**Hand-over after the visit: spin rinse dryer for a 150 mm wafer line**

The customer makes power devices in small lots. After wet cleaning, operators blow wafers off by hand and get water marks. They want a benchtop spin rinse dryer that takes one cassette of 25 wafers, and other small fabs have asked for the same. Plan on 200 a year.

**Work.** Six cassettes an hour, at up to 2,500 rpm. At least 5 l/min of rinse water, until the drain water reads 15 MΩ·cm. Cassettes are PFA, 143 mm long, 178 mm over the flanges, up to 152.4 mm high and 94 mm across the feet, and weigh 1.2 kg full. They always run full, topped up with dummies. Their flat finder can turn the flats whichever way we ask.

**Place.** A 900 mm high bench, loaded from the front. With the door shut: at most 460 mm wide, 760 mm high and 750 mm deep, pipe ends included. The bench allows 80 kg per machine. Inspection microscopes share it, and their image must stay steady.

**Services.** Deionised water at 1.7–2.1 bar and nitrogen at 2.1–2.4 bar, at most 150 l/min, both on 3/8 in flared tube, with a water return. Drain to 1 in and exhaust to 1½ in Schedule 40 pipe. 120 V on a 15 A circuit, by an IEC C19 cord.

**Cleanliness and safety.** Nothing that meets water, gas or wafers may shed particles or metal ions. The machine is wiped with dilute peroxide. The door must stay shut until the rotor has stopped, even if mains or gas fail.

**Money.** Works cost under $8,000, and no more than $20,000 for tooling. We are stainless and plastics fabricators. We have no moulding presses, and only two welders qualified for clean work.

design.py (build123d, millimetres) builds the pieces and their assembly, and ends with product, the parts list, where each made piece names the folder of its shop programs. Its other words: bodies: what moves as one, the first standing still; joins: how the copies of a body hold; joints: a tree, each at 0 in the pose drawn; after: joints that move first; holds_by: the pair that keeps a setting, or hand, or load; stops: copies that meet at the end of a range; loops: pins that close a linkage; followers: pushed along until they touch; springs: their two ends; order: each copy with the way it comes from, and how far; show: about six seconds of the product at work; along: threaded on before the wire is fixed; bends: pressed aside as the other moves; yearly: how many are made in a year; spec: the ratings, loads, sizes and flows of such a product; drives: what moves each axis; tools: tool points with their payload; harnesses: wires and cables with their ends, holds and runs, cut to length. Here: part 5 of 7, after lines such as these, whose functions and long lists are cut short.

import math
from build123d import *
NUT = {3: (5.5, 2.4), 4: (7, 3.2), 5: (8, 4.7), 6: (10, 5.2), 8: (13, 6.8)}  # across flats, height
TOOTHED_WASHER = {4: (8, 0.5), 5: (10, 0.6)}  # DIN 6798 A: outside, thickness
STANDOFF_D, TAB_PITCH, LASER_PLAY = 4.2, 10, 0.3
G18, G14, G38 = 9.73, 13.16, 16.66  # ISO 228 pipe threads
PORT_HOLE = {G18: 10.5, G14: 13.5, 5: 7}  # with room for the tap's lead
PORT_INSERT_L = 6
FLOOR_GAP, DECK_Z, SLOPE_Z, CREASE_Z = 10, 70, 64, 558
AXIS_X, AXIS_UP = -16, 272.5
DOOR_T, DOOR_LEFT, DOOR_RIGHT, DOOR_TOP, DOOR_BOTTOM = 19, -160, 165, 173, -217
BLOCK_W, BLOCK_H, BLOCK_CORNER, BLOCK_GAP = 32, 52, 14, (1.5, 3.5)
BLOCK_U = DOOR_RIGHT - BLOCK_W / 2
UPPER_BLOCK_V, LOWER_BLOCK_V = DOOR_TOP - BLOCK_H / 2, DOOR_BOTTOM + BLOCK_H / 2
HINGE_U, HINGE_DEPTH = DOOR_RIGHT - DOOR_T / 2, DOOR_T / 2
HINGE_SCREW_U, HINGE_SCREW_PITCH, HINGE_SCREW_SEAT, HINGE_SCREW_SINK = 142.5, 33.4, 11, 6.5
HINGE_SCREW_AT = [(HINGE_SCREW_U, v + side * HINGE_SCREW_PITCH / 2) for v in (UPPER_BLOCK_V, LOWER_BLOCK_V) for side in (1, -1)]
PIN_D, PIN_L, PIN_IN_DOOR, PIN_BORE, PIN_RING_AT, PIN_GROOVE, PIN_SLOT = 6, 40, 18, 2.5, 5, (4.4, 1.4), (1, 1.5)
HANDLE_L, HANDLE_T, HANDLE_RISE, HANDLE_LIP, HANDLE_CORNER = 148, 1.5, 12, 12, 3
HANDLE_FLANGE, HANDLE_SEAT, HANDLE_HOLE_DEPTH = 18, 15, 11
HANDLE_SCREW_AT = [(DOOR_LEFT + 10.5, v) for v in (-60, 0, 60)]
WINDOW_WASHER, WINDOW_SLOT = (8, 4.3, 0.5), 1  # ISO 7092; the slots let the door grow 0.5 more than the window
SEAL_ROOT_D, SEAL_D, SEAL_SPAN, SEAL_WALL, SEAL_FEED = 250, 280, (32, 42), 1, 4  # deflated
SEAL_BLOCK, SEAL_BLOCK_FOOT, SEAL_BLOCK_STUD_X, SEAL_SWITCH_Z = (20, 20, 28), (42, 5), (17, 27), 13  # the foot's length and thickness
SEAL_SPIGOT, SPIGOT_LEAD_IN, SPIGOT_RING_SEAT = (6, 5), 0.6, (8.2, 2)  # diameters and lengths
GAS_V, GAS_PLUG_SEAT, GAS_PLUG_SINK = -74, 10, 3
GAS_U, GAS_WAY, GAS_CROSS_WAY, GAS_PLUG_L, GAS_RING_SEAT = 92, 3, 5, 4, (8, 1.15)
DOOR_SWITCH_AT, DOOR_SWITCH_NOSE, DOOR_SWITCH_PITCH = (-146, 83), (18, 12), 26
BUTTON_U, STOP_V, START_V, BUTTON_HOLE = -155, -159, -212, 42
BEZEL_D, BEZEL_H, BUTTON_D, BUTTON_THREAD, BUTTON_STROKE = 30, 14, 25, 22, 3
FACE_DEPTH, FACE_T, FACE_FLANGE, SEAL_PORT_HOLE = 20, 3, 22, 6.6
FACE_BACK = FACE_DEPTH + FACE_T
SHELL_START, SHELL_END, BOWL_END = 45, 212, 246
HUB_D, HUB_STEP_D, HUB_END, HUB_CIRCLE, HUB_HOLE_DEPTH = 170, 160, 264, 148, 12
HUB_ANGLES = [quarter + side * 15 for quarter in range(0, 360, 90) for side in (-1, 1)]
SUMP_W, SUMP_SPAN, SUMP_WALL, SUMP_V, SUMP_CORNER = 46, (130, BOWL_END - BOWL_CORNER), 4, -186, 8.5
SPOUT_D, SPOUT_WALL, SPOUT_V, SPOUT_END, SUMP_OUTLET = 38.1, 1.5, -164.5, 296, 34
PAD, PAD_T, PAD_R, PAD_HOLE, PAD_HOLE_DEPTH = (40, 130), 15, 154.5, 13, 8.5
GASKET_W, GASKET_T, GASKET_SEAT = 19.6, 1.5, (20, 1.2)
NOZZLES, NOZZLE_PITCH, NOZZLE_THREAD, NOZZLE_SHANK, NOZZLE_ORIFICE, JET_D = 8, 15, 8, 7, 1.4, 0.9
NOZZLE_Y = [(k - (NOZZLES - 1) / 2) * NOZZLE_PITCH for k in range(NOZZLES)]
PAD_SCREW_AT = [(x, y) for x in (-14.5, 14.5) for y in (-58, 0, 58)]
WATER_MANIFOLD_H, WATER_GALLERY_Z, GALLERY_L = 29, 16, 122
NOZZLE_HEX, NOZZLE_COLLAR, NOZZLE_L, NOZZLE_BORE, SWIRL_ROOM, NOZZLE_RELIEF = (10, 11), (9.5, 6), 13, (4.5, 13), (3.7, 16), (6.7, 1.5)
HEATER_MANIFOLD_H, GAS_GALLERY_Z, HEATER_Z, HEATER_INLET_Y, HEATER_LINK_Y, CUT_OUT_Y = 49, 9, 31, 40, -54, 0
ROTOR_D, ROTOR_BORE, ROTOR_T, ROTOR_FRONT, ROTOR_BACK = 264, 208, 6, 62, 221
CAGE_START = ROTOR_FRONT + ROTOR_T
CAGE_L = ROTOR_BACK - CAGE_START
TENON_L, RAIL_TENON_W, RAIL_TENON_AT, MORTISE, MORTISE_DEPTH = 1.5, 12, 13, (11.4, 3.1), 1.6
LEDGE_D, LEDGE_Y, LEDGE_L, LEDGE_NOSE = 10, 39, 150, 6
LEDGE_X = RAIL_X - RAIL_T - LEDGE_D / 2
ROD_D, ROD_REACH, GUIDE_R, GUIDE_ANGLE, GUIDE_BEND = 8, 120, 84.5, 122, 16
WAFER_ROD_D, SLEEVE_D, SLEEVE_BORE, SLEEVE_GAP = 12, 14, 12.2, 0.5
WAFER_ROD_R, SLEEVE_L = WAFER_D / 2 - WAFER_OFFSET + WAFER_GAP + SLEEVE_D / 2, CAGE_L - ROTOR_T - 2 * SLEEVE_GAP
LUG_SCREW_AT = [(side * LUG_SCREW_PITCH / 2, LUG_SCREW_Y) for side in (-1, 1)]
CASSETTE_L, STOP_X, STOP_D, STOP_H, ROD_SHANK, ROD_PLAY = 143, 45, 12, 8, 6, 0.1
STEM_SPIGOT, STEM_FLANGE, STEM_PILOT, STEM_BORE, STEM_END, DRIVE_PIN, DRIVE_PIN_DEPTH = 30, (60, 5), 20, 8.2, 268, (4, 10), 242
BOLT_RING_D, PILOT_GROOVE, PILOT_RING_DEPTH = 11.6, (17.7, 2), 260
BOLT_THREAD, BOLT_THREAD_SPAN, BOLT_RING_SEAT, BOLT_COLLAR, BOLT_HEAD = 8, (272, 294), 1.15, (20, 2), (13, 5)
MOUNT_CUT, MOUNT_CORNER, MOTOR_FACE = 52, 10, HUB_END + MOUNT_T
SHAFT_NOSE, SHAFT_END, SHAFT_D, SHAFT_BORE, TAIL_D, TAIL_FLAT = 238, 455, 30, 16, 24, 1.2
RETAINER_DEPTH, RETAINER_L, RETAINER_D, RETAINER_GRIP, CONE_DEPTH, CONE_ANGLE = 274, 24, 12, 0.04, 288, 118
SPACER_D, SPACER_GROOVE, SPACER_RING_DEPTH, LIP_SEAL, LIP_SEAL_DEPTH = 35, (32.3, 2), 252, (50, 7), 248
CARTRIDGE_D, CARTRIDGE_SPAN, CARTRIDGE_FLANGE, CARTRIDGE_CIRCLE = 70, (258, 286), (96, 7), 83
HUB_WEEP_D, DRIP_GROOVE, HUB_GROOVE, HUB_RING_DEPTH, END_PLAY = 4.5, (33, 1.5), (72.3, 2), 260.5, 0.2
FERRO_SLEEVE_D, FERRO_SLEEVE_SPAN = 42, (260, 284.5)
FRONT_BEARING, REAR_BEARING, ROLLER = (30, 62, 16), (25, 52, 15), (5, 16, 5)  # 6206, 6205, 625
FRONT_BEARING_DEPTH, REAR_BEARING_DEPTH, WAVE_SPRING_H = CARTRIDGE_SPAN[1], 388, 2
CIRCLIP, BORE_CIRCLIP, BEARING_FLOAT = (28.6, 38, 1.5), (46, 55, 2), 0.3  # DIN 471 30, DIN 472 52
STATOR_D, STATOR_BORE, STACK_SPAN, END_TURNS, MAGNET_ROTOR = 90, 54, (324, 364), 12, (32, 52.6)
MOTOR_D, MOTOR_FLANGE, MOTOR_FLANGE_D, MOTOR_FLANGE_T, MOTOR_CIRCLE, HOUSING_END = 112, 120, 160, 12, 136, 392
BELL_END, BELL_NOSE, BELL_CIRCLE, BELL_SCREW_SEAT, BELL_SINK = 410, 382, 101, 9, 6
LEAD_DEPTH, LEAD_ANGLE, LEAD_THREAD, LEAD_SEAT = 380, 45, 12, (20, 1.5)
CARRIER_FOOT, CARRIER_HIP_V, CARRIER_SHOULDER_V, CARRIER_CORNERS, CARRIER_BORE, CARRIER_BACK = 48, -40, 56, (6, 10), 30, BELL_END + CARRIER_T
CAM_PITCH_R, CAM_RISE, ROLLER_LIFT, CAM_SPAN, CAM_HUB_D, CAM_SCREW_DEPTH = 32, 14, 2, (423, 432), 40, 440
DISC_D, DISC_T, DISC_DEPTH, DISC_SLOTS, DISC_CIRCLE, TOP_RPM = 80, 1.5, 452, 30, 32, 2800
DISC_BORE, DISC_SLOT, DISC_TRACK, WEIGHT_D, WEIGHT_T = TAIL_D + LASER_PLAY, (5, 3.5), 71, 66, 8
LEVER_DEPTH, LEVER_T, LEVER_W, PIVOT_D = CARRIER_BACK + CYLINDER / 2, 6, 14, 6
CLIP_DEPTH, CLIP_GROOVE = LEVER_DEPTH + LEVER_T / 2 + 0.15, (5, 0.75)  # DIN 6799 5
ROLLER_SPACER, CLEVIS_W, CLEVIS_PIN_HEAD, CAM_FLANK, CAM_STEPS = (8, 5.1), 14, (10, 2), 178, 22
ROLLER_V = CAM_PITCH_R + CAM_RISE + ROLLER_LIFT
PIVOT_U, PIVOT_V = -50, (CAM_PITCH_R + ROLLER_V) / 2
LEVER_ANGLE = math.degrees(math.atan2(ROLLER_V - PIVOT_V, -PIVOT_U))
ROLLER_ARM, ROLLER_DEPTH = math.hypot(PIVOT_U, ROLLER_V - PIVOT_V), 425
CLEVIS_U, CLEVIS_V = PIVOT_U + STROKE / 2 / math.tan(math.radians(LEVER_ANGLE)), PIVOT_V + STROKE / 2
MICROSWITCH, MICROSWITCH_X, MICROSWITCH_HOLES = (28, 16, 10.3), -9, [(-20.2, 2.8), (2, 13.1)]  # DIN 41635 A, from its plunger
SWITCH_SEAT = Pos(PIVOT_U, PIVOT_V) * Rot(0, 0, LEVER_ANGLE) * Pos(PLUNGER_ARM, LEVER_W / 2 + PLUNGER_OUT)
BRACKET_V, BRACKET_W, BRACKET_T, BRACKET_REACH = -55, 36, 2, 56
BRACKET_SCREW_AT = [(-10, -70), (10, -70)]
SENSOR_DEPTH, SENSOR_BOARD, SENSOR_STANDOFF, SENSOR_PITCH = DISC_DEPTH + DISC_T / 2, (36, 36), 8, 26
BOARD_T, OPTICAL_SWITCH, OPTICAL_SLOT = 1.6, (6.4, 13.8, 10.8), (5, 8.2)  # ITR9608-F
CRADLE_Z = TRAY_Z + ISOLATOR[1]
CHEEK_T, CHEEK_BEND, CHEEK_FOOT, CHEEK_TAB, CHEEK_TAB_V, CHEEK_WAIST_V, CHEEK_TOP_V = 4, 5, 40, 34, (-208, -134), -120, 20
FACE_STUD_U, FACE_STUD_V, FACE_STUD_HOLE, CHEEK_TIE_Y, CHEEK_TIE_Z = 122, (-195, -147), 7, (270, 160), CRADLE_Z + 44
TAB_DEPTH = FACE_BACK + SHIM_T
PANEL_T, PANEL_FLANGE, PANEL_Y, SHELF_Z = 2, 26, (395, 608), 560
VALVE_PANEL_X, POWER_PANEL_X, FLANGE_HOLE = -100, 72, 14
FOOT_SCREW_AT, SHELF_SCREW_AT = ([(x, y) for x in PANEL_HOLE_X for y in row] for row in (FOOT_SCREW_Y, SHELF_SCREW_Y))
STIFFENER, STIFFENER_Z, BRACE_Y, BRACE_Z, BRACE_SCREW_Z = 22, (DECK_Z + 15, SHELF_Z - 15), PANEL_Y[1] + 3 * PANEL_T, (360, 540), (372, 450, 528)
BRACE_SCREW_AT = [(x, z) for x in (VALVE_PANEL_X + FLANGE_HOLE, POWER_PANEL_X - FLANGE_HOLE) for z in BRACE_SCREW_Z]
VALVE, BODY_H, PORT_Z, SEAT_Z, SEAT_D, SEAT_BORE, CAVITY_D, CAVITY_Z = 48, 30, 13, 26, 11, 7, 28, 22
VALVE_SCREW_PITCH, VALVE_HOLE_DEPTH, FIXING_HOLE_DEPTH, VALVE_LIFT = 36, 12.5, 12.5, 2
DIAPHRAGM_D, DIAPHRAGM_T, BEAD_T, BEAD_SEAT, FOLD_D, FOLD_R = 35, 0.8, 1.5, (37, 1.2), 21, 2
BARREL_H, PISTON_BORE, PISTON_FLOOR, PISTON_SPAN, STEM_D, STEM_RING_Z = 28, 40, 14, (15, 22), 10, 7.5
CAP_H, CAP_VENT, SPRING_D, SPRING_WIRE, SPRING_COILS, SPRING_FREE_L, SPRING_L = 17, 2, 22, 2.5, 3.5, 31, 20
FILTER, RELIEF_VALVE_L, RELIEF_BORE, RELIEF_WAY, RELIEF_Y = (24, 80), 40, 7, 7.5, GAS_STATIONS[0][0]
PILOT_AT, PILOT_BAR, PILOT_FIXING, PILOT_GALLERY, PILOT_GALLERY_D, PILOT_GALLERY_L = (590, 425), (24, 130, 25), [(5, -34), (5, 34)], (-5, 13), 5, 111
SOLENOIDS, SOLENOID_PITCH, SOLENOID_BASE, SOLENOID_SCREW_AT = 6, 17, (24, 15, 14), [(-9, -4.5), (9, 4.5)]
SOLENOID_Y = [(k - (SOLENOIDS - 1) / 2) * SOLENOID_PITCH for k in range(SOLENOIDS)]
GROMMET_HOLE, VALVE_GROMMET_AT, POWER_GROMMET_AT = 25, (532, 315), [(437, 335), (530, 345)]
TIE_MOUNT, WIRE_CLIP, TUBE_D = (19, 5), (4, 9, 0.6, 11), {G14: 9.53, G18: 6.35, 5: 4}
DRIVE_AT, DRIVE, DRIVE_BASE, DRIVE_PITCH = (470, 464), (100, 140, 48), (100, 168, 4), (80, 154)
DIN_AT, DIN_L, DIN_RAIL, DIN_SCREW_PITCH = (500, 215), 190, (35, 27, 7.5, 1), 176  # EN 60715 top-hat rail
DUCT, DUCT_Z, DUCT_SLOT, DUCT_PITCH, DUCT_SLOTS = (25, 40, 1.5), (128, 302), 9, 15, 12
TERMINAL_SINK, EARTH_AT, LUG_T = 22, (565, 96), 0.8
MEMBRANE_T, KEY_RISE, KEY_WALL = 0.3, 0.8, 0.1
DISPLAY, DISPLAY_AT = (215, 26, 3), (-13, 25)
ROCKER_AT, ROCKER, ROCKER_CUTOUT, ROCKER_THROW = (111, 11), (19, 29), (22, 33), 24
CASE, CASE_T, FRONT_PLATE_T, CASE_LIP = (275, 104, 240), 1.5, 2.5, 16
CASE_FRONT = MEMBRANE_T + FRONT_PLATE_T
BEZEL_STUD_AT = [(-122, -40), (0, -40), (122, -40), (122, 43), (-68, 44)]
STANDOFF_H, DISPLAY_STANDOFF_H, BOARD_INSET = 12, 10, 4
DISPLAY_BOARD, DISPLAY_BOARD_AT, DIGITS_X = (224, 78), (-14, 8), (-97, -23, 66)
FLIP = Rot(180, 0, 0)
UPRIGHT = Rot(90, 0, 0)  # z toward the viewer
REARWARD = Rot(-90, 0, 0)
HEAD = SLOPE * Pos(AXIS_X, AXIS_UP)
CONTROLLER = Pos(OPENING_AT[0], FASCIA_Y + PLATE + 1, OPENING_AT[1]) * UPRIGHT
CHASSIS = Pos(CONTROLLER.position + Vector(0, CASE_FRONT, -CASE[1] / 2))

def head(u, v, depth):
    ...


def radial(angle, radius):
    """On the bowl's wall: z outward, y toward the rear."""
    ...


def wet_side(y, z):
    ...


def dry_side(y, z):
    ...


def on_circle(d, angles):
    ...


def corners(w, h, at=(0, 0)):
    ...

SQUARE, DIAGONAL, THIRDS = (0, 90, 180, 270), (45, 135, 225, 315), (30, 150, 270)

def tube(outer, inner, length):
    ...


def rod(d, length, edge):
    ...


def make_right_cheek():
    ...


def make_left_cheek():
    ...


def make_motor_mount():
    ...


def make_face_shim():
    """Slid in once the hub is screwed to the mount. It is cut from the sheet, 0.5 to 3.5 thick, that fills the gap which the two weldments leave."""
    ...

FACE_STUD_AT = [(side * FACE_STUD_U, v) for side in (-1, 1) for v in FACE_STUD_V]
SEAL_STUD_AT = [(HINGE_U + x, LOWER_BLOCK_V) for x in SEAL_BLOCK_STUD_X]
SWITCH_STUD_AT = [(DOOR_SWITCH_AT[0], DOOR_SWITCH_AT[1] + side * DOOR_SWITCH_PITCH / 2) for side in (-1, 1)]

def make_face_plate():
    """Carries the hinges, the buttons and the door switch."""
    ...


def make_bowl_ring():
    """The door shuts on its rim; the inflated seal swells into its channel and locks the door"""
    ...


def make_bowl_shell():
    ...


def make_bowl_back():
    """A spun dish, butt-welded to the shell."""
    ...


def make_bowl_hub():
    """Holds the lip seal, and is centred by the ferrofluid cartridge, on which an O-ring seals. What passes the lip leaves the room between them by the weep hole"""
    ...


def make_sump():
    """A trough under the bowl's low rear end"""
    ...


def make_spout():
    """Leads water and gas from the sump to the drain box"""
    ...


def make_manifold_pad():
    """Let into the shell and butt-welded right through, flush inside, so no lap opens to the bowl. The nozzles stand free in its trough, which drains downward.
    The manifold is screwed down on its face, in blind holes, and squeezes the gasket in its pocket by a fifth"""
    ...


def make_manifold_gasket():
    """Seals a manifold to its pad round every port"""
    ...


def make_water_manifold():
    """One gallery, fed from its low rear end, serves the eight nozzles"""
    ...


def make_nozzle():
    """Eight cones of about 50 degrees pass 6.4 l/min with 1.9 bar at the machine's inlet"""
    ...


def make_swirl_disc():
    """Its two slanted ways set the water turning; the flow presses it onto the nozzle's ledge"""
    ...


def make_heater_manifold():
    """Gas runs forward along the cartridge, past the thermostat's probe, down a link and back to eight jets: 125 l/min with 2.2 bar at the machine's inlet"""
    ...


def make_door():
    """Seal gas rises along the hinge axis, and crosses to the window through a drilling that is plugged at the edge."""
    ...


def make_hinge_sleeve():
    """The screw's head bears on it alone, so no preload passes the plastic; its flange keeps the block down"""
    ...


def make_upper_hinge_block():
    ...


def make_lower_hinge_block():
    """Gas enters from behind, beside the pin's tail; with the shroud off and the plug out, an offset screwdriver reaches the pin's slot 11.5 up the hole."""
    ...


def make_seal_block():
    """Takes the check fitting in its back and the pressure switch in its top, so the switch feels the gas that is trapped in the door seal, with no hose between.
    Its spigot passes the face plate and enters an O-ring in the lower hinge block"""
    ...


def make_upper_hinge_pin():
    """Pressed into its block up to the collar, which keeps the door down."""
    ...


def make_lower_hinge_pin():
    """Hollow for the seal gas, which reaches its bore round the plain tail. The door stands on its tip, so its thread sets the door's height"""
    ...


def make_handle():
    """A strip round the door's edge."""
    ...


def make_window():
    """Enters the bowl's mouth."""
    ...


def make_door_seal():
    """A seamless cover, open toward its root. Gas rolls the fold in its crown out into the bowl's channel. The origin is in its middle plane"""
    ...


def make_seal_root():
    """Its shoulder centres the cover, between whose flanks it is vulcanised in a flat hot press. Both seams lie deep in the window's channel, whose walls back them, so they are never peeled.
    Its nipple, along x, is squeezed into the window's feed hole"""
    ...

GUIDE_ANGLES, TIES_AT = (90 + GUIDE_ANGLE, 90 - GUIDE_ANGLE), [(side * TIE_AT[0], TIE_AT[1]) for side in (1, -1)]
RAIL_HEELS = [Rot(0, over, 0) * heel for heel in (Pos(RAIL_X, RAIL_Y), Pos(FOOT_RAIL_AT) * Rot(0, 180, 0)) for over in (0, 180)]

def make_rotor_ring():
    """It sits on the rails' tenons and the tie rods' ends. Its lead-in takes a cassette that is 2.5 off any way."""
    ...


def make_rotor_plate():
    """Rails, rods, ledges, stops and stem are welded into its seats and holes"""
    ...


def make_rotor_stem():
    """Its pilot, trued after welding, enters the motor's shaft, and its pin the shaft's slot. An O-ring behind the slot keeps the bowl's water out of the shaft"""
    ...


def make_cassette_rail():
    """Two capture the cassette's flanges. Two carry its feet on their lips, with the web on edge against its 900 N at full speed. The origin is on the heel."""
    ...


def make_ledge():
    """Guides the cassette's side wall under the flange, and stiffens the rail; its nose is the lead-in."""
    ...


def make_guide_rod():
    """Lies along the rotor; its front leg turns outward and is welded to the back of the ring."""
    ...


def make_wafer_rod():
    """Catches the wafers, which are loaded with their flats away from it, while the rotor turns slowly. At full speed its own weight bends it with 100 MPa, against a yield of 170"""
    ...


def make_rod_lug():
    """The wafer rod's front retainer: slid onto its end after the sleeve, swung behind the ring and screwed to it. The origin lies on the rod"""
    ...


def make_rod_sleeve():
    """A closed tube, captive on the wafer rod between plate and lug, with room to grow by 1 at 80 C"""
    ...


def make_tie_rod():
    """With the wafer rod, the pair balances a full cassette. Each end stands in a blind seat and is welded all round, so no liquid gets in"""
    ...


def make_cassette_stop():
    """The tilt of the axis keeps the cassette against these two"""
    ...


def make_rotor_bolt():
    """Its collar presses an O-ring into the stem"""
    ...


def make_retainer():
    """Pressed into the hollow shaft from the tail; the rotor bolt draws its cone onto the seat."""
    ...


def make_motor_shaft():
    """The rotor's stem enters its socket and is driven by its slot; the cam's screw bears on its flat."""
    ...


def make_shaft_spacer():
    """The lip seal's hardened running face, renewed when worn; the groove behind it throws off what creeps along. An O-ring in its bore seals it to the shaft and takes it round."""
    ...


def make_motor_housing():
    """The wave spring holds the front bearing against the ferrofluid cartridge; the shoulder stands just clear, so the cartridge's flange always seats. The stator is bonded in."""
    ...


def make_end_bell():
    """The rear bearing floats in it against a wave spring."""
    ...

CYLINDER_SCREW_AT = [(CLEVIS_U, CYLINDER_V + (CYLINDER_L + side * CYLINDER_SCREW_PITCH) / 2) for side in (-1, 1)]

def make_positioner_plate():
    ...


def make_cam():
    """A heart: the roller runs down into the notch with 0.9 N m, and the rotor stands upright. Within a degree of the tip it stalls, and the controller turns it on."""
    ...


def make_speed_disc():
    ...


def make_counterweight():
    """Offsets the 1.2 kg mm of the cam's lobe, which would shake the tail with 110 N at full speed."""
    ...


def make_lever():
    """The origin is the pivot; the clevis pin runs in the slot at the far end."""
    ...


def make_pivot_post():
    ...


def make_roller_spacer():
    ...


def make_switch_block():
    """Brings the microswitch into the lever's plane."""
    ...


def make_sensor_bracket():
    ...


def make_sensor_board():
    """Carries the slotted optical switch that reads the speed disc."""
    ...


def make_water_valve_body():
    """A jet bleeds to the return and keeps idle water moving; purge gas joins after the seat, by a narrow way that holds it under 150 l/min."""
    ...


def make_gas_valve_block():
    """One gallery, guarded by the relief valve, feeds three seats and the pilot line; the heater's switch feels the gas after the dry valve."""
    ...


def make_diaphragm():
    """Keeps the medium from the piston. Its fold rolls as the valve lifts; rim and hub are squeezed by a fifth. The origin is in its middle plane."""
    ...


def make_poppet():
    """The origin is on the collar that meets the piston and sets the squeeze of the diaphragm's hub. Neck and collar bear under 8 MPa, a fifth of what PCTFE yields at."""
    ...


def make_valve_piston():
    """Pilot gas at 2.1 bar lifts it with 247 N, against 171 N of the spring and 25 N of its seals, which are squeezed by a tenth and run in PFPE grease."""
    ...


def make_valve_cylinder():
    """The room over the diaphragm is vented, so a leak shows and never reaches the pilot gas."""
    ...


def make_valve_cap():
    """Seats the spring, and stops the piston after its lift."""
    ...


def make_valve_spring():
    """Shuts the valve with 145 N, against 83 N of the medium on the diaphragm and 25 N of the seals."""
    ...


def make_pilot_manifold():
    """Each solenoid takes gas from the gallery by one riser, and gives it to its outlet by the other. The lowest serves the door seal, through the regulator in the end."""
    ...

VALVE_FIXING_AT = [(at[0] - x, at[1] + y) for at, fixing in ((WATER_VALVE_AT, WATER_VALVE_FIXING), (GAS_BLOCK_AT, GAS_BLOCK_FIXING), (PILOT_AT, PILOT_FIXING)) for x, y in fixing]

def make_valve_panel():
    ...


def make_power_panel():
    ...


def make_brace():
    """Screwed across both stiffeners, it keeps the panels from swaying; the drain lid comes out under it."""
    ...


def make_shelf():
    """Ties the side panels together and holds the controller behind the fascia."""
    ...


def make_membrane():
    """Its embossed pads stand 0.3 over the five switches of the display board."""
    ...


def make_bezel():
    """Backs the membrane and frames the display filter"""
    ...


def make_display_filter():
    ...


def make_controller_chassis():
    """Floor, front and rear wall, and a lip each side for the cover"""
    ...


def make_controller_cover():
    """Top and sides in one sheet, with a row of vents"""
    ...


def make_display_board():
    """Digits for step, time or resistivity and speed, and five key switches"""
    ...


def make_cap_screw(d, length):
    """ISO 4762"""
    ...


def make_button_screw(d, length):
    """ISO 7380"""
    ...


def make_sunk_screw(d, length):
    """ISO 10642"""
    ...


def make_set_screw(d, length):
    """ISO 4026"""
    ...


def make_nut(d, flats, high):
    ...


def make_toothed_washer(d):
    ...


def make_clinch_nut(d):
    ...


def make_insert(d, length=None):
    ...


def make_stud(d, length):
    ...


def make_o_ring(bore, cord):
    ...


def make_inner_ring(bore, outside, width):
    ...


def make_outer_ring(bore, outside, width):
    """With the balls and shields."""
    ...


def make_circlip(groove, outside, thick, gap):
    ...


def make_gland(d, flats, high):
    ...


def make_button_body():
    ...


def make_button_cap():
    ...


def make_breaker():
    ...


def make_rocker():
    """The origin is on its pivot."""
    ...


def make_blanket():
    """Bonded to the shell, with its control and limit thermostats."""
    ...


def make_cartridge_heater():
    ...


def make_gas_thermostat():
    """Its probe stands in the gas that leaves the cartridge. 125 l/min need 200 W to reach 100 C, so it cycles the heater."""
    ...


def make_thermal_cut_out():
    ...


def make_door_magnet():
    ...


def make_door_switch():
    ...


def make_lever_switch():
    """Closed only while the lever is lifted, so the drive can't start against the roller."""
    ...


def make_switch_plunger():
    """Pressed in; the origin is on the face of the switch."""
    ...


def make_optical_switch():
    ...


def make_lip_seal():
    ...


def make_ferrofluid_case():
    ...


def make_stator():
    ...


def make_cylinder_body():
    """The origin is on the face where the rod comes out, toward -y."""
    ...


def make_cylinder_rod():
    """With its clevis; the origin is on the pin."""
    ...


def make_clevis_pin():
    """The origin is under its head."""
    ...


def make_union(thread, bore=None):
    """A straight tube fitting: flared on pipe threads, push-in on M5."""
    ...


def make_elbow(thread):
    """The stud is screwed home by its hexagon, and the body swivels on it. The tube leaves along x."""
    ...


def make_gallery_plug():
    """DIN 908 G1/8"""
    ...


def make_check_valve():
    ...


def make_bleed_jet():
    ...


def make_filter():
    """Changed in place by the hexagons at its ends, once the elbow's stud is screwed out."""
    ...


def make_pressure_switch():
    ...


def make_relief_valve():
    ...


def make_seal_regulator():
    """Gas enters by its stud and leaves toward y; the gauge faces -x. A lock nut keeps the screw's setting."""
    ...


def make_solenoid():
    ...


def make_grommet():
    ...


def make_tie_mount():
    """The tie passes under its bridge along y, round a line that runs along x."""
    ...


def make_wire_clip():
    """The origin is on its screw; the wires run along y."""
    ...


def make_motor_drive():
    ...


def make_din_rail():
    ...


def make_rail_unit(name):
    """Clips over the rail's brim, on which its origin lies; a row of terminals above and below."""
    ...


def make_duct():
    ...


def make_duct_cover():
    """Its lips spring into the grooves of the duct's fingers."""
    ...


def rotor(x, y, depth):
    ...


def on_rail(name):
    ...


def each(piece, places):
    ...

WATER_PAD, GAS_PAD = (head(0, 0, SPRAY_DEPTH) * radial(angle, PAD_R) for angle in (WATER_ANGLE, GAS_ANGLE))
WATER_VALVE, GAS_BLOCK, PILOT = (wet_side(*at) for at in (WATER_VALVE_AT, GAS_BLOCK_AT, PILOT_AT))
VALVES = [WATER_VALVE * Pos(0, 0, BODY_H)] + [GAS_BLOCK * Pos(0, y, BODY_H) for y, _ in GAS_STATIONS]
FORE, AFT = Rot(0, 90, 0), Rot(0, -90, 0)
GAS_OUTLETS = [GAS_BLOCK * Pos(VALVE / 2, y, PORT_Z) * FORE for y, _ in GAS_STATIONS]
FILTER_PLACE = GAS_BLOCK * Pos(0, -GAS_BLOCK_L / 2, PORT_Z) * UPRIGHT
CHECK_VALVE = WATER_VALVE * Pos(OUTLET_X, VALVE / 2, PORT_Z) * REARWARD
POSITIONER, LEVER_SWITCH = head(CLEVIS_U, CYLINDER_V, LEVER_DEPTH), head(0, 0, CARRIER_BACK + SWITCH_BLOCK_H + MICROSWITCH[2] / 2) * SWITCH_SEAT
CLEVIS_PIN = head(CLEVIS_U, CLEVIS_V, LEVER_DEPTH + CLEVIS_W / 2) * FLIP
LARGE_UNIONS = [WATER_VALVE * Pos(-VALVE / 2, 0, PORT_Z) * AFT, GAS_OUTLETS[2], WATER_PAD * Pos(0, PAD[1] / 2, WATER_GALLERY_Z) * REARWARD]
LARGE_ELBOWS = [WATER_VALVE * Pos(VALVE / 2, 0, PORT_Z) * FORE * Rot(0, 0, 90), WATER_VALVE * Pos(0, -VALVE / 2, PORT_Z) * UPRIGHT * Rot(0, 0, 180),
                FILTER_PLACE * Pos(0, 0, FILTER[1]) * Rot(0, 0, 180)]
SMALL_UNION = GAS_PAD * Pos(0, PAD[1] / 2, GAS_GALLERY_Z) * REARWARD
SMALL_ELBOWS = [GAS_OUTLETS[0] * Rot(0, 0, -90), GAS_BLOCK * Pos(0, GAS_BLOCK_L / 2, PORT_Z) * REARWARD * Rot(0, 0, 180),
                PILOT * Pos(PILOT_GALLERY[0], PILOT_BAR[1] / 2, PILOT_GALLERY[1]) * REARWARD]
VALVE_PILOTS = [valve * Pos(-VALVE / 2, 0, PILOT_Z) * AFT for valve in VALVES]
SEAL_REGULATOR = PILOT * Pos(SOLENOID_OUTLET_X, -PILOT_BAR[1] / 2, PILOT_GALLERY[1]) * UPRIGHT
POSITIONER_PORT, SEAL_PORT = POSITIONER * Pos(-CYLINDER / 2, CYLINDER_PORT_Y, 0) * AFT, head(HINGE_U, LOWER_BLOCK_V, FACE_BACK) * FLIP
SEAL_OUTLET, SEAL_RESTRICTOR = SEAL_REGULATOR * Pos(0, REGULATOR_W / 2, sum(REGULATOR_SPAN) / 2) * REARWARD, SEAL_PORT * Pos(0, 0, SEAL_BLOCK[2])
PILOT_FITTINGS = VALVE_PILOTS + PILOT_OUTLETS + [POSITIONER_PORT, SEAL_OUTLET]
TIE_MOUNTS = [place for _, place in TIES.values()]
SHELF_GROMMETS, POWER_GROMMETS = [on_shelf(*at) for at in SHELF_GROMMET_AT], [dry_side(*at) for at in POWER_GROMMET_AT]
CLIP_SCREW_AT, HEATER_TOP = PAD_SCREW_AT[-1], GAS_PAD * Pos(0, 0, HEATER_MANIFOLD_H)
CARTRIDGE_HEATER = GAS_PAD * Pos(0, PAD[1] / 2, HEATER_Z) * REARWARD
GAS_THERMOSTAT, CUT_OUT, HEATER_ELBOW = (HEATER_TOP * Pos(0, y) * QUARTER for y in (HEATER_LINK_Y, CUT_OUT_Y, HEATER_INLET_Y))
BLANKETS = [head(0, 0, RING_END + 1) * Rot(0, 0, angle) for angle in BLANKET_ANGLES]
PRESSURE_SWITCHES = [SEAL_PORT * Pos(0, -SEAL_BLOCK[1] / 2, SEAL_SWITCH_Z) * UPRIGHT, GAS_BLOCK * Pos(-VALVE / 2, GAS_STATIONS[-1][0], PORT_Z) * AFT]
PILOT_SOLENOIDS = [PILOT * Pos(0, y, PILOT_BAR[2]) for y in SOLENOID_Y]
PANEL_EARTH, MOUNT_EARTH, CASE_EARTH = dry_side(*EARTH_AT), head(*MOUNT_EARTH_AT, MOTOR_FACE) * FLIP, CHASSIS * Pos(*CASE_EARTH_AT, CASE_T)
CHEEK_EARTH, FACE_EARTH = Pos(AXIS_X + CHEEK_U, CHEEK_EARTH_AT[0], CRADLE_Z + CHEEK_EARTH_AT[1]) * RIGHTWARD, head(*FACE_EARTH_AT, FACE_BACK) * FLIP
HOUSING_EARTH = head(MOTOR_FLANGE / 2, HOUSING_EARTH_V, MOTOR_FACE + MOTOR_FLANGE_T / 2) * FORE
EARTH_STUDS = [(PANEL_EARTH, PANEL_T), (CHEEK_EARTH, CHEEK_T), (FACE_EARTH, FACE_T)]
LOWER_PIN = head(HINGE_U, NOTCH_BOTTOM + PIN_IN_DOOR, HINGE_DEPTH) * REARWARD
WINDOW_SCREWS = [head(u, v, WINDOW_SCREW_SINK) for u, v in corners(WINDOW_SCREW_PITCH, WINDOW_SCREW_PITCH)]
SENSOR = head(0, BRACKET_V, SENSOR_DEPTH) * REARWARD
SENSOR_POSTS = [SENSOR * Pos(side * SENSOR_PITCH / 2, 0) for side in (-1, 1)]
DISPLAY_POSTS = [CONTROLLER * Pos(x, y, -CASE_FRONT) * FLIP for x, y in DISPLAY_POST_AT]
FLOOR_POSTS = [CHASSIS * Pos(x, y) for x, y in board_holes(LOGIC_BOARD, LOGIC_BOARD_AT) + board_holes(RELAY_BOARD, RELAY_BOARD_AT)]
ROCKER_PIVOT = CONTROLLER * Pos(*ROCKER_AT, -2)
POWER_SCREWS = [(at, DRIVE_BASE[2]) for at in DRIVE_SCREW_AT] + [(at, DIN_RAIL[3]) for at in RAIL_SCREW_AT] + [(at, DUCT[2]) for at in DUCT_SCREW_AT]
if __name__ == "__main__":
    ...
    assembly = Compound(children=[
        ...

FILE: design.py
        Pos(AXIS_X, 0, CRADLE_Z) * make_right_cheek(),  # Right cheek-1
        Pos(AXIS_X, 0, CRADLE_Z) * make_left_cheek(),  # Left cheek-1
        head(0, 0, HUB_END) * make_motor_mount(),  # Motor mount-1
        *each(make_button_screw(5, 12), [at * Pos(0, 0, LUG_T + TOOTHED_WASHER[5][1]) for at in (MOUNT_EARTH, HOUSING_EARTH)]),  # Earth screw

        head(0, 0, FACE_DEPTH) * make_face_plate(),  # Face plate-1
        *each(make_stud(6, 20), [head(u, v, FACE_DEPTH) * FLIP for u, v in FACE_STUD_AT]),  # Face stud
        *each(make_face_shim(), [head(u, v, FACE_BACK) * Rot(0, 0, 90 if v == FACE_STUD_V[1] else -90) for u, v in FACE_STUD_AT]),  # Face shim
        *each(make_nut(6, *NUT[6]), [head(u, v, TAB_DEPTH + CHEEK_T) * FLIP for u, v in FACE_STUD_AT]),  # Face nut
        *each(make_clinch_nut(6), [head(u, v, FACE_BACK) * FLIP for u, v in HINGE_SCREW_AT]),  # Hinge clinch nut
        *each(make_stud(3, 10), [head(u, v, FACE_DEPTH) * FLIP for u, v in SWITCH_STUD_AT]),  # Switch stud
        head(*DOOR_SWITCH_AT, FACE_BACK) * make_door_switch(),  # Door switch-1
        *each(make_nut(3, *NUT[3]), [head(u, v, FACE_BACK + 3) * FLIP for u, v in SWITCH_STUD_AT]),  # Switch nut
        head(BUTTON_U, STOP_V, FACE_DEPTH) * make_button_body(),  # Stop switch-1
        head(BUTTON_U, STOP_V, FACE_DEPTH) * make_button_cap(),  # Stop button-1
        head(BUTTON_U, START_V, FACE_DEPTH) * make_button_body(),  # Start switch-1
        head(BUTTON_U, START_V, FACE_DEPTH) * make_button_cap(),  # Start button-1
        *each(make_nut(BUTTON_THREAD, 27, 5), [head(BUTTON_U, v, FACE_BACK) * FLIP for v in (STOP_V, START_V)]),  # Button nut
        head(0, 0, DOOR_T) * make_bowl_ring(),  # Bowl ring-1
        head(0, 0, SHELL_START) * make_bowl_shell(),  # Bowl shell-1
        head(0, 0, SHELL_END) * make_bowl_back(),  # Bowl back-1
        head(0, 0, BOWL_END) * make_bowl_hub(),  # Bowl hub-1
        head(0, 0, SUMP_SPAN[0]) * make_sump(),  # Sump-1
        head(0, SPOUT_V, SPOUT_END) * make_spout(),  # Spout-1
        *each(make_cap_screw(6, 20), [head(u, v, MOTOR_FACE) * FLIP for u, v in on_circle(HUB_CIRCLE, HUB_ANGLES)]),  # Bowl screw
        head(0, 0, LIP_SEAL_DEPTH) * make_lip_seal(),  # Bowl seal-1
        head(0, 0, HUB_RING_DEPTH) * make_o_ring(70, 1.5),  # Hub O-ring-1
        *each(make_blanket(), BLANKETS),  # Heater blanket
        *each(make_manifold_pad(), [WATER_PAD, GAS_PAD]),  # Manifold pad
        *each(make_manifold_gasket(), [pad * Pos(0, 0, -GASKET_SEAT[1]) for pad in (WATER_PAD, GAS_PAD)]),  # Manifold gasket
        WATER_PAD * make_water_manifold(),  # Water manifold-1
        *each(make_nozzle(), [WATER_PAD * Pos(0, y) for y in NOZZLE_Y]),  # Nozzle
        *each(make_swirl_disc(), [WATER_PAD * Pos(0, y, NOZZLE_SHANK - NOZZLE_BORE[1]) for y in NOZZLE_Y]),  # Swirl disc
        *each(make_cap_screw(4, 35), [WATER_PAD * Pos(x, y, WATER_MANIFOLD_H) for x, y in PAD_SCREW_AT]),  # Water manifold screw
        GAS_PAD * make_heater_manifold(),  # Heater manifold-1
        HEATER_TOP * Pos(*CLIP_SCREW_AT) * make_wire_clip(),  # Wire clip-1
        *each(make_cap_screw(4, 55), [HEATER_TOP * Pos(*at, 2 * WIRE_CLIP[2] * (at == CLIP_SCREW_AT)) for at in PAD_SCREW_AT]),  # Heater manifold screw
        CARTRIDGE_HEATER * make_cartridge_heater(),  # Cartridge heater-1
        GAS_THERMOSTAT * make_gas_thermostat(),  # Gas thermostat-1
        CUT_OUT * make_thermal_cut_out(),  # Thermal cut-out-1

        HEAD * make_door(),  # Door-1
        head(0, 0, DOOR_T) * make_window(),  # Window-1
        head(0, 0, sum(SEAL_SPAN) / 2) * make_door_seal(),  # Door seal-1
        head(0, 0, sum(SEAL_SPAN) / 2) * Rot(0, 0, math.degrees(math.atan2(GAS_V, GAS_U))) * make_seal_root(),  # Seal root-1
        head(GAS_U, GAS_V, DOOR_T + GAS_RING_SEAT[1] / 2) * make_o_ring(5, 1.5),  # Window O-ring-1
        *each(tube(*WINDOW_WASHER), WINDOW_SCREWS),  # Window washer
        *each(make_cap_screw(4, 20), [at * Pos(0, 0, WINDOW_WASHER[2]) for at in WINDOW_SCREWS]),  # Window screw
        head(DOOR_LEFT, 0, 0) * make_handle(),  # Handle-1
        *each(make_button_screw(4, 10), [head(u, v, HANDLE_SEAT + HANDLE_T) * FLIP for u, v in HANDLE_SCREW_AT]),  # Handle screw
        head(*DOOR_SWITCH_AT, DOOR_T) * FLIP * make_door_magnet(),  # Door magnet-1
        head(*DOOR_SWITCH_AT, DOOR_T) * FLIP * make_sunk_screw(3, 12),  # Magnet screw-1
        head(DOOR_RIGHT - GAS_PLUG_SINK, GAS_V, HINGE_DEPTH) * FORE * make_set_screw(6, GAS_PLUG_L),  # Door plug-1
        head(BLOCK_U, UPPER_BLOCK_V, 0) * make_upper_hinge_block(),  # Upper hinge block-1
        head(BLOCK_U, LOWER_BLOCK_V, 0) * make_lower_hinge_block(),  # Lower hinge block-1
        *each(make_hinge_sleeve(), [head(u, v, FACE_DEPTH) for u, v in HINGE_SCREW_AT]),  # Hinge sleeve
        *each(make_cap_screw(6, 22), [head(u, v, HINGE_SCREW_SINK) for u, v in HINGE_SCREW_AT]),  # Hinge screw
        head(HINGE_U, DOOR_TOP - BLOCK_H, HINGE_DEPTH) * REARWARD * make_upper_hinge_pin(),  # Upper hinge pin-1
        LOWER_PIN * make_lower_hinge_pin(),  # Lower hinge pin-1
        LOWER_PIN * Pos(0, 0, -PIN_RING_AT) * make_o_ring(PIN_GROOVE[0], 1),  # Pin O-ring-1
        LOWER_PIN * Pos(0, 0, -PIN_IN_DOOR - BLOCK_GAP[1]) * make_nut(6, 10, 3),  # Jam nut-1
        head(HINGE_U, DOOR_BOTTOM, HINGE_DEPTH) * UPRIGHT * make_set_screw(6, 6),  # Hinge plug-1
        SEAL_PORT * Pos(0, 0, -FACE_T - SPIGOT_RING_SEAT[1] / 2) * make_o_ring(SEAL_SPIGOT[0] - 0.5, 1.5),  # Spigot O-ring-1
        SEAL_PORT * make_seal_block(),  # Seal block-1
        *each(make_stud(4, 14), [head(u, v, FACE_DEPTH) * FLIP for u, v in SEAL_STUD_AT]),  # Seal block stud
        *each(make_nut(4, *NUT[4]), [head(u, v, FACE_BACK + SEAL_BLOCK_FOOT[1]) * FLIP for u, v in SEAL_STUD_AT]),  # Seal block nut

        rotor(0, 0, ROTOR_FRONT) * make_rotor_ring(),  # Rotor ring-1
        rotor(0, 0, ROTOR_BACK) * make_rotor_plate(),  # Rotor plate-1
        rotor(0, 0, ROTOR_BACK) * make_rotor_stem(),  # Rotor stem-1
        *each(make_cassette_rail(), [rotor(0, 0, CAGE_START + CAGE_L / 2) * heel for heel in RAIL_HEELS]),  # Cassette rail
        *each(make_ledge(), [rotor(side * LEDGE_X, LEDGE_Y, ROTOR_BACK) for side in (1, -1)]),  # Ledge
        *each(make_guide_rod(), [rotor(0, 0, CAGE_START + ROD_D / 2) * Rot(0, 0, angle) * Pos(GUIDE_R, 0) for angle in GUIDE_ANGLES]),  # Guide rod
        *each(make_tie_rod(), [rotor(x, y, ROTOR_BACK + TENON_L) for x, y in TIES_AT]),  # Tie rod
        rotor(0, WAFER_ROD_R, ROTOR_BACK + ROTOR_T) * make_wafer_rod(),  # Wafer rod-1
        rotor(0, WAFER_ROD_R, CAGE_START) * make_rod_lug(),  # Rod lug-1
        *each(make_sunk_screw(4, 12), [rotor(x, y, ROTOR_FRONT) for x, y in LUG_SCREW_AT]),  # Lug screw
        rotor(0, WAFER_ROD_R, ROTOR_BACK - SLEEVE_GAP) * make_rod_sleeve(),  # Rod sleeve-1
        *each(make_cassette_stop(), [rotor(side * STOP_X, 0, ROTOR_BACK) for side in (1, -1)]),  # Cassette stop
        rotor(0, SHAFT_D / 2 - 0.2, DRIVE_PIN_DEPTH) * UPRIGHT * rod(*DRIVE_PIN, 0.4),  # Drive pin-1
        rotor(0, 0, ROTOR_BACK) * make_rotor_bolt(),  # Rotor bolt-1
        rotor(0, 0, ROTOR_BACK + BOLT_RING_SEAT / 2) * make_o_ring(8, 1.5),  # Bolt O-ring-1
        rotor(0, 0, PILOT_RING_DEPTH) * make_o_ring(17.5, 1.5),  # Pilot O-ring-1

        rotor(0, 0, SHAFT_NOSE) * make_motor_shaft(),  # Motor shaft-1
        rotor(0, 0, RETAINER_DEPTH) * make_retainer(),  # Retainer-1
        rotor(0, 0, SHAFT_NOSE) * make_shaft_spacer(),  # Shaft spacer-1
        rotor(0, 0, SPACER_RING_DEPTH) * make_o_ring(29.5, 1.5),  # Spacer O-ring-1
        head(0, 0, MOTOR_FACE) * make_motor_housing(),  # Motor housing-1
        *each(make_cap_screw(8, 22), [head(u, v, MOTOR_FACE + MOTOR_FLANGE_T) * FLIP for u, v in on_circle(MOTOR_CIRCLE, DIAGONAL)]),  # Motor screw
        head(0, 0, STACK_SPAN[0]) * make_stator(),  # Motor stator-1
        rotor(0, 0, STACK_SPAN[1]) * tube(*MAGNET_ROTOR[::-1], STACK_SPAN[1] - STACK_SPAN[0]),  # Motor magnet rotor-1
        head(0, 0, LEAD_DEPTH) * radial(LEAD_ANGLE, MOTOR_D / 2 - LEAD_SEAT[1]) * make_gland(LEAD_THREAD, 15, 22),  # Motor gland-1
        rotor(0, 0, FRONT_BEARING_DEPTH) * FLIP * make_inner_ring(*FRONT_BEARING),  # Front bearing inner ring-1
        head(0, 0, FRONT_BEARING_DEPTH) * FLIP * make_outer_ring(*FRONT_BEARING),  # Front bearing outer ring-1
        rotor(0, 0, FRONT_BEARING_DEPTH) * make_circlip(*CIRCLIP, 4),  # Circlip-1
        rotor(0, 0, REAR_BEARING_DEPTH) * FLIP * make_inner_ring(*REAR_BEARING),  # Rear bearing inner ring-1
        head(0, 0, REAR_BEARING_DEPTH) * FLIP * make_outer_ring(*REAR_BEARING),  # Rear bearing outer ring-1
        head(0, 0, REAR_BEARING_DEPTH + REAR_BEARING[2]) * FLIP * tube(REAR_BEARING[1] - 1, REAR_BEARING[1] - 8, WAVE_SPRING_H),  # Wave spring-1
        head(0, 0, REAR_BEARING_DEPTH - BEARING_FLOAT) * make_circlip(*BORE_CIRCLIP, 10),  # Bore circlip-1
        head(0, 0, HOUSING_END) * make_end_bell(),  # End bell-1
        *each(make_cap_screw(5, 25), [head(u, v, BELL_END - BELL_SINK) * FLIP for u, v in on_circle(BELL_CIRCLE, SQUARE)]),  # Bell screw
        head(0, 0, MOTOR_FACE) * make_ferrofluid_case(),  # Ferrofluid seal case-1
        rotor(0, 0, FERRO_SLEEVE_SPAN[1]) * tube(FERRO_SLEEVE_D, SHAFT_D, FERRO_SLEEVE_SPAN[1] - FERRO_SLEEVE_SPAN[0]),  # Ferrofluid seal sleeve-1
        *each(make_cap_screw(4, 16), [head(u, v, MOTOR_FACE - CARTRIDGE_FLANGE[1]) for u, v in on_circle(CARTRIDGE_CIRCLE, DIAGONAL)]),  # Seal screw

        head(0, 0, BELL_END) * make_positioner_plate(),  # Positioner plate-1
        *each(make_button_screw(5, 16), [head(u, v, CARRIER_BACK) * FLIP for u, v in on_circle(BELL_CIRCLE, DIAGONAL)]),  # Positioner screw
        rotor(0, 0, CAM_SPAN[0]) * make_cam(),  # Cam-1
        rotor(0, TAIL_D / 2 - TAIL_FLAT + 8, CAM_SCREW_DEPTH) * REARWARD * make_set_screw(6, 8),  # Cam screw-1
        rotor(0, 0, DISC_DEPTH) * make_speed_disc(),  # Speed disc-1
        rotor(0, 0, DISC_DEPTH + DISC_T) * make_counterweight(),  # Counterweight-1
        *each(make_cap_screw(3, 16), [rotor(x, y, DISC_DEPTH + DISC_T + WEIGHT_T) * FLIP for x, y in on_circle(DISC_CIRCLE, THIRDS)]),  # Disc screw
        head(PIVOT_U, PIVOT_V, CARRIER_BACK) * make_pivot_post(),  # Pivot post-1
        head(PIVOT_U, PIVOT_V, LEVER_DEPTH) * Rot(0, 0, LEVER_ANGLE) * make_lever(),  # Lever-1
        *each(make_circlip(CLIP_GROOVE[0], 11, 0.7, 4.1), [head(PIVOT_U, PIVOT_V, CLIP_DEPTH) * FLIP, CLEVIS_PIN * Pos(0, 0, -CLEVIS_W - 0.2) * Rot(0, 180, 0)]),  # Lever clip
        head(0, ROLLER_V, ROLLER_DEPTH) * FLIP * make_inner_ring(*ROLLER),  # Roller inner ring-1
        head(0, ROLLER_V, ROLLER_DEPTH) * FLIP * make_outer_ring(*ROLLER),  # Roller outer ring-1
        head(0, ROLLER_V, ROLLER_DEPTH + ROLLER[2]) * FLIP * make_roller_spacer(),  # Roller spacer-1
        head(0, ROLLER_V, ROLLER_DEPTH) * make_cap_screw(5, 20),  # Roller screw-1
        POSITIONER * make_cylinder_body(),  # Positioner cylinder-1
        head(CLEVIS_U, CLEVIS_V, LEVER_DEPTH) * make_cylinder_rod(),  # Positioner rod-1
        CLEVIS_PIN * make_clevis_pin(),  # Clevis pin-1
        *each(make_button_screw(5, 16), [head(u, v, BELL_END) for u, v in CYLINDER_SCREW_AT]),  # Cylinder screw
        head(0, 0, CARRIER_BACK) * SWITCH_SEAT * make_switch_block(),  # Switch block-1
        LEVER_SWITCH * make_lever_switch(),  # Lever switch-1
        LEVER_SWITCH * REARWARD * make_switch_plunger(),  # Lever switch plunger-1
        *each(make_cap_screw(3, 35), [LEVER_SWITCH * Pos(x, y, -MICROSWITCH[2] / 2) * FLIP for x, y in MICROSWITCH_HOLES]),  # Lever switch screw
        head(0, 0, CARRIER_BACK) * make_sensor_bracket(),  # Sensor bracket-1
        *each(make_button_screw(4, 8), [head(u, v, CARRIER_BACK + BRACKET_T) * FLIP for u, v in BRACKET_SCREW_AT]),  # Bracket screw
        *each(tube(STANDOFF_D, 3, SENSOR_STANDOFF), SENSOR_POSTS),  # Sensor standoff
        SENSOR * Pos(0, 0, SENSOR_STANDOFF) * make_sensor_board(),  # Sensor board-1

        SENSOR * Pos(0, 0, SENSOR_STANDOFF + BOARD_T) * make_optical_switch(),  # Optical switch-1
        *each(make_button_screw(3, 6), [at * Pos(0, 0, SENSOR_STANDOFF + BOARD_T) for at in SENSOR_POSTS]),  # Sensor screw

        Pos(VALVE_PANEL_X, 0, 0) * make_valve_panel(),  # Valve panel-1
        WATER_VALVE * make_water_valve_body(),  # Water valve body-1
        GAS_BLOCK * make_gas_valve_block(),  # Gas valve block-1
        WATER_VALVE * Pos(0, PORT_HOLE[G14] - VALVE / 2, PORT_Z) * UPRIGHT * make_bleed_jet(),  # Bleed jet-1
        *each(make_diaphragm(), [at * Pos(0, 0, -BEAD_SEAT[1] / 2) for at in VALVES]),  # Diaphragm
        *each(make_poppet(), VALVES),  # Poppet
        *each(make_valve_piston(), VALVES),  # Valve piston
        *each(make_o_ring(7, 1.5), [at * Pos(0, 0, STEM_RING_Z) for at in VALVES]),  # Stem O-ring
        *each(make_o_ring(36, 2), [at * Pos(0, 0, sum(PISTON_SPAN) / 2) for at in VALVES]),  # Piston O-ring
        *each(make_valve_cylinder(), VALVES),  # Valve cylinder
        *each(make_valve_spring(), [at * Pos(0, 0, PISTON_SPAN[1]) for at in VALVES]),  # Valve spring
        *each(make_valve_cap(), [at * Pos(0, 0, BARREL_H) for at in VALVES]),  # Valve cap
        *each(make_cap_screw(4, 55), [at * Pos(x, y, BARREL_H + CAP_H) for at in VALVES for x, y in corners(VALVE_SCREW_PITCH, VALVE_SCREW_PITCH)]),  # Valve screw
        FILTER_PLACE * make_filter(),  # Gas filter-1
        GAS_BLOCK * Pos(-VALVE / 2, RELIEF_Y, PORT_Z) * AFT * make_relief_valve(),  # Relief valve-1
        CHECK_VALVE * make_check_valve(),  # Check valve-1
        *each(make_pressure_switch(), PRESSURE_SWITCHES),  # Pressure switch
        PILOT * make_pilot_manifold(),  # Pilot manifold-1
        SEAL_REGULATOR * make_seal_regulator(),  # Seal regulator-1
        *each(make_solenoid(), PILOT_SOLENOIDS),  # Pilot solenoid
        *each(make_cap_screw(3, 20), [PILOT * Pos(x, y + along, PILOT_BAR[2] + SOLENOID_BASE[2]) for y in SOLENOID_Y for x, along in SOLENOID_SCREW_AT]),  # Solenoid screw
        *each(make_button_screw(5, 12), [wet_side(y, z) * Pos(0, 0, -PANEL_T) * FLIP for y, z in VALVE_FIXING_AT]),  # Valve fixing screw
        *each(make_union(G14), LARGE_UNIONS),  # Large union
        *each(make_elbow(G14), LARGE_ELBOWS),  # Large elbow
        HEATER_ELBOW * make_elbow(G14),  # Heater elbow-1
        SMALL_UNION * make_union(G18),  # Small union-1
        GAS_OUTLETS[1] * make_union(G18, 0.8),  # Orifice union-1
        *each(make_elbow(G18), SMALL_ELBOWS),  # Small elbow
        GAS_PAD * Pos(0, -PAD[1] / 2, GAS_GALLERY_Z) * UPRIGHT * make_gallery_plug(),  # Gallery plug-1
        *each(make_insert(5, PORT_INSERT_L), VALVE_PILOTS),  # Port insert
        *each(make_union(5), PILOT_FITTINGS),  # Pilot fitting
        SEAL_RESTRICTOR * make_union(5),  # Seal restrictor-1
        *each(make_tie_mount(), TIE_MOUNTS),  # Tie mount

        Pos(POWER_PANEL_X, 0, 0) * make_power_panel(),  # Power panel-1
        *each(make_button_screw(6, 10), [Pos(x, y, DECK_Z + PANEL_T) for x, y in FOOT_SCREW_AT]),  # Panel screw
        *each(make_grommet(), [wet_side(*VALVE_GROMMET_AT)] + POWER_GROMMETS + SHELF_GROMMETS),  # Grommet
        *each(make_clinch_nut(4), [dry_side(*at) * Pos(0, 0, -PANEL_T) * FLIP for at, _ in POWER_SCREWS]),  # Power clinch nut
        *each(make_button_screw(4, 8), [dry_side(*at) * Pos(0, 0, grip) for at, grip in POWER_SCREWS]),  # Power screw
        dry_side(*DRIVE_AT) * make_motor_drive(),  # Motor drive-1
        dry_side(*DIN_AT) * make_din_rail(),  # DIN rail-1
        on_rail("Power supply") * make_rail_unit("Power supply"),  # Power supply-1
        on_rail("Contactor") * make_rail_unit("Contactor"),  # Contactor-1
        on_rail("Terminal strip") * make_rail_unit("Terminal strip"),  # Terminal strip-1
        *each(make_duct(), [dry_side(DIN_AT[0], z) for z in DUCT_Z]),  # Wire duct
        *each(make_duct_cover(), [dry_side(DIN_AT[0], z) * Pos(0, 0, DUCT[1]) for z in DUCT_Z]),  # Duct cover
        *each(make_stud(5, 16), [at * Pos(0, 0, -t) for at, t in EARTH_STUDS]),  # Earth stud
        *each(make_toothed_washer(5), [at * Pos(0, 0, LUG_T) for at in (MOUNT_EARTH, PANEL_EARTH, CHEEK_EARTH, FACE_EARTH, HOUSING_EARTH)]),  # Earth toothed washer
        *each(make_nut(5, *NUT[5]), [at * Pos(0, 0, LUG_T + TOOTHED_WASHER[5][1]) for at, _ in EARTH_STUDS]),  # Earth nut
        Pos(0, 0, SHELF_Z + PANEL_T) * make_shelf(),  # Shelf-1
        *each(make_clinch_nut(4), [Pos(x, y, SHELF_Z - PANEL_T) * FLIP for x, y in SHELF_SCREW_AT]),  # Shelf clinch nut
        *each(make_button_screw(4, 8), [Pos(x, y, SHELF_Z + PANEL_T) for x, y in SHELF_SCREW_AT]),  # Shelf screw
        Pos(0, BRACE_Y, 0) * UPRIGHT * make_brace(),  # Brace-1
        *each(make_clinch_nut(4), [Pos(x, BRACE_Y - PANEL_T, z) * UPRIGHT for x, z in BRACE_SCREW_AT]),  # Brace clinch nut
        *each(make_button_screw(4, 8), [Pos(x, BRACE_Y + PANEL_T, z) * REARWARD for x, z in BRACE_SCREW_AT]),  # Brace screw

        CHASSIS * make_controller_chassis(),  # Controller chassis-1
        CHASSIS * make_controller_cover(),  # Controller cover-1
        CONTROLLER * Pos(0, 0, -MEMBRANE_T) * make_bezel(),  # Bezel-1
        CONTROLLER * make_membrane(),  # Membrane-1
        CONTROLLER * Pos(*DISPLAY_AT, -MEMBRANE_T) * make_display_filter(),  # Display filter-1
        CONTROLLER * Pos(*ROCKER_AT) * make_breaker(),  # Power breaker-1
        ROCKER_PIVOT * Rot(ROCKER_THROW / 2, 0, 0) * make_rocker(),  # Power rocker-1
        *each(make_stud(3, 8), [CONTROLLER * Pos(x, y, -MEMBRANE_T) * FLIP for x, y in BEZEL_STUD_AT]),  # Bezel stud
        *each(make_nut(3, *NUT[3]), [CONTROLLER * Pos(x, y, -CASE_FRONT - CASE_T) * FLIP for x, y in BEZEL_STUD_AT]),  # Bezel nut
        *each(tube(STANDOFF_D, 3, DISPLAY_STANDOFF_H), DISPLAY_POSTS),  # Display standoff
        *each(tube(STANDOFF_D, 3, STANDOFF_H), FLOOR_POSTS),  # Board standoff
        CONTROLLER * Pos(*DISPLAY_BOARD_AT, -CASE_FRONT - DISPLAY_STANDOFF_H - BOARD_T) * make_display_board(),  # Display board-1
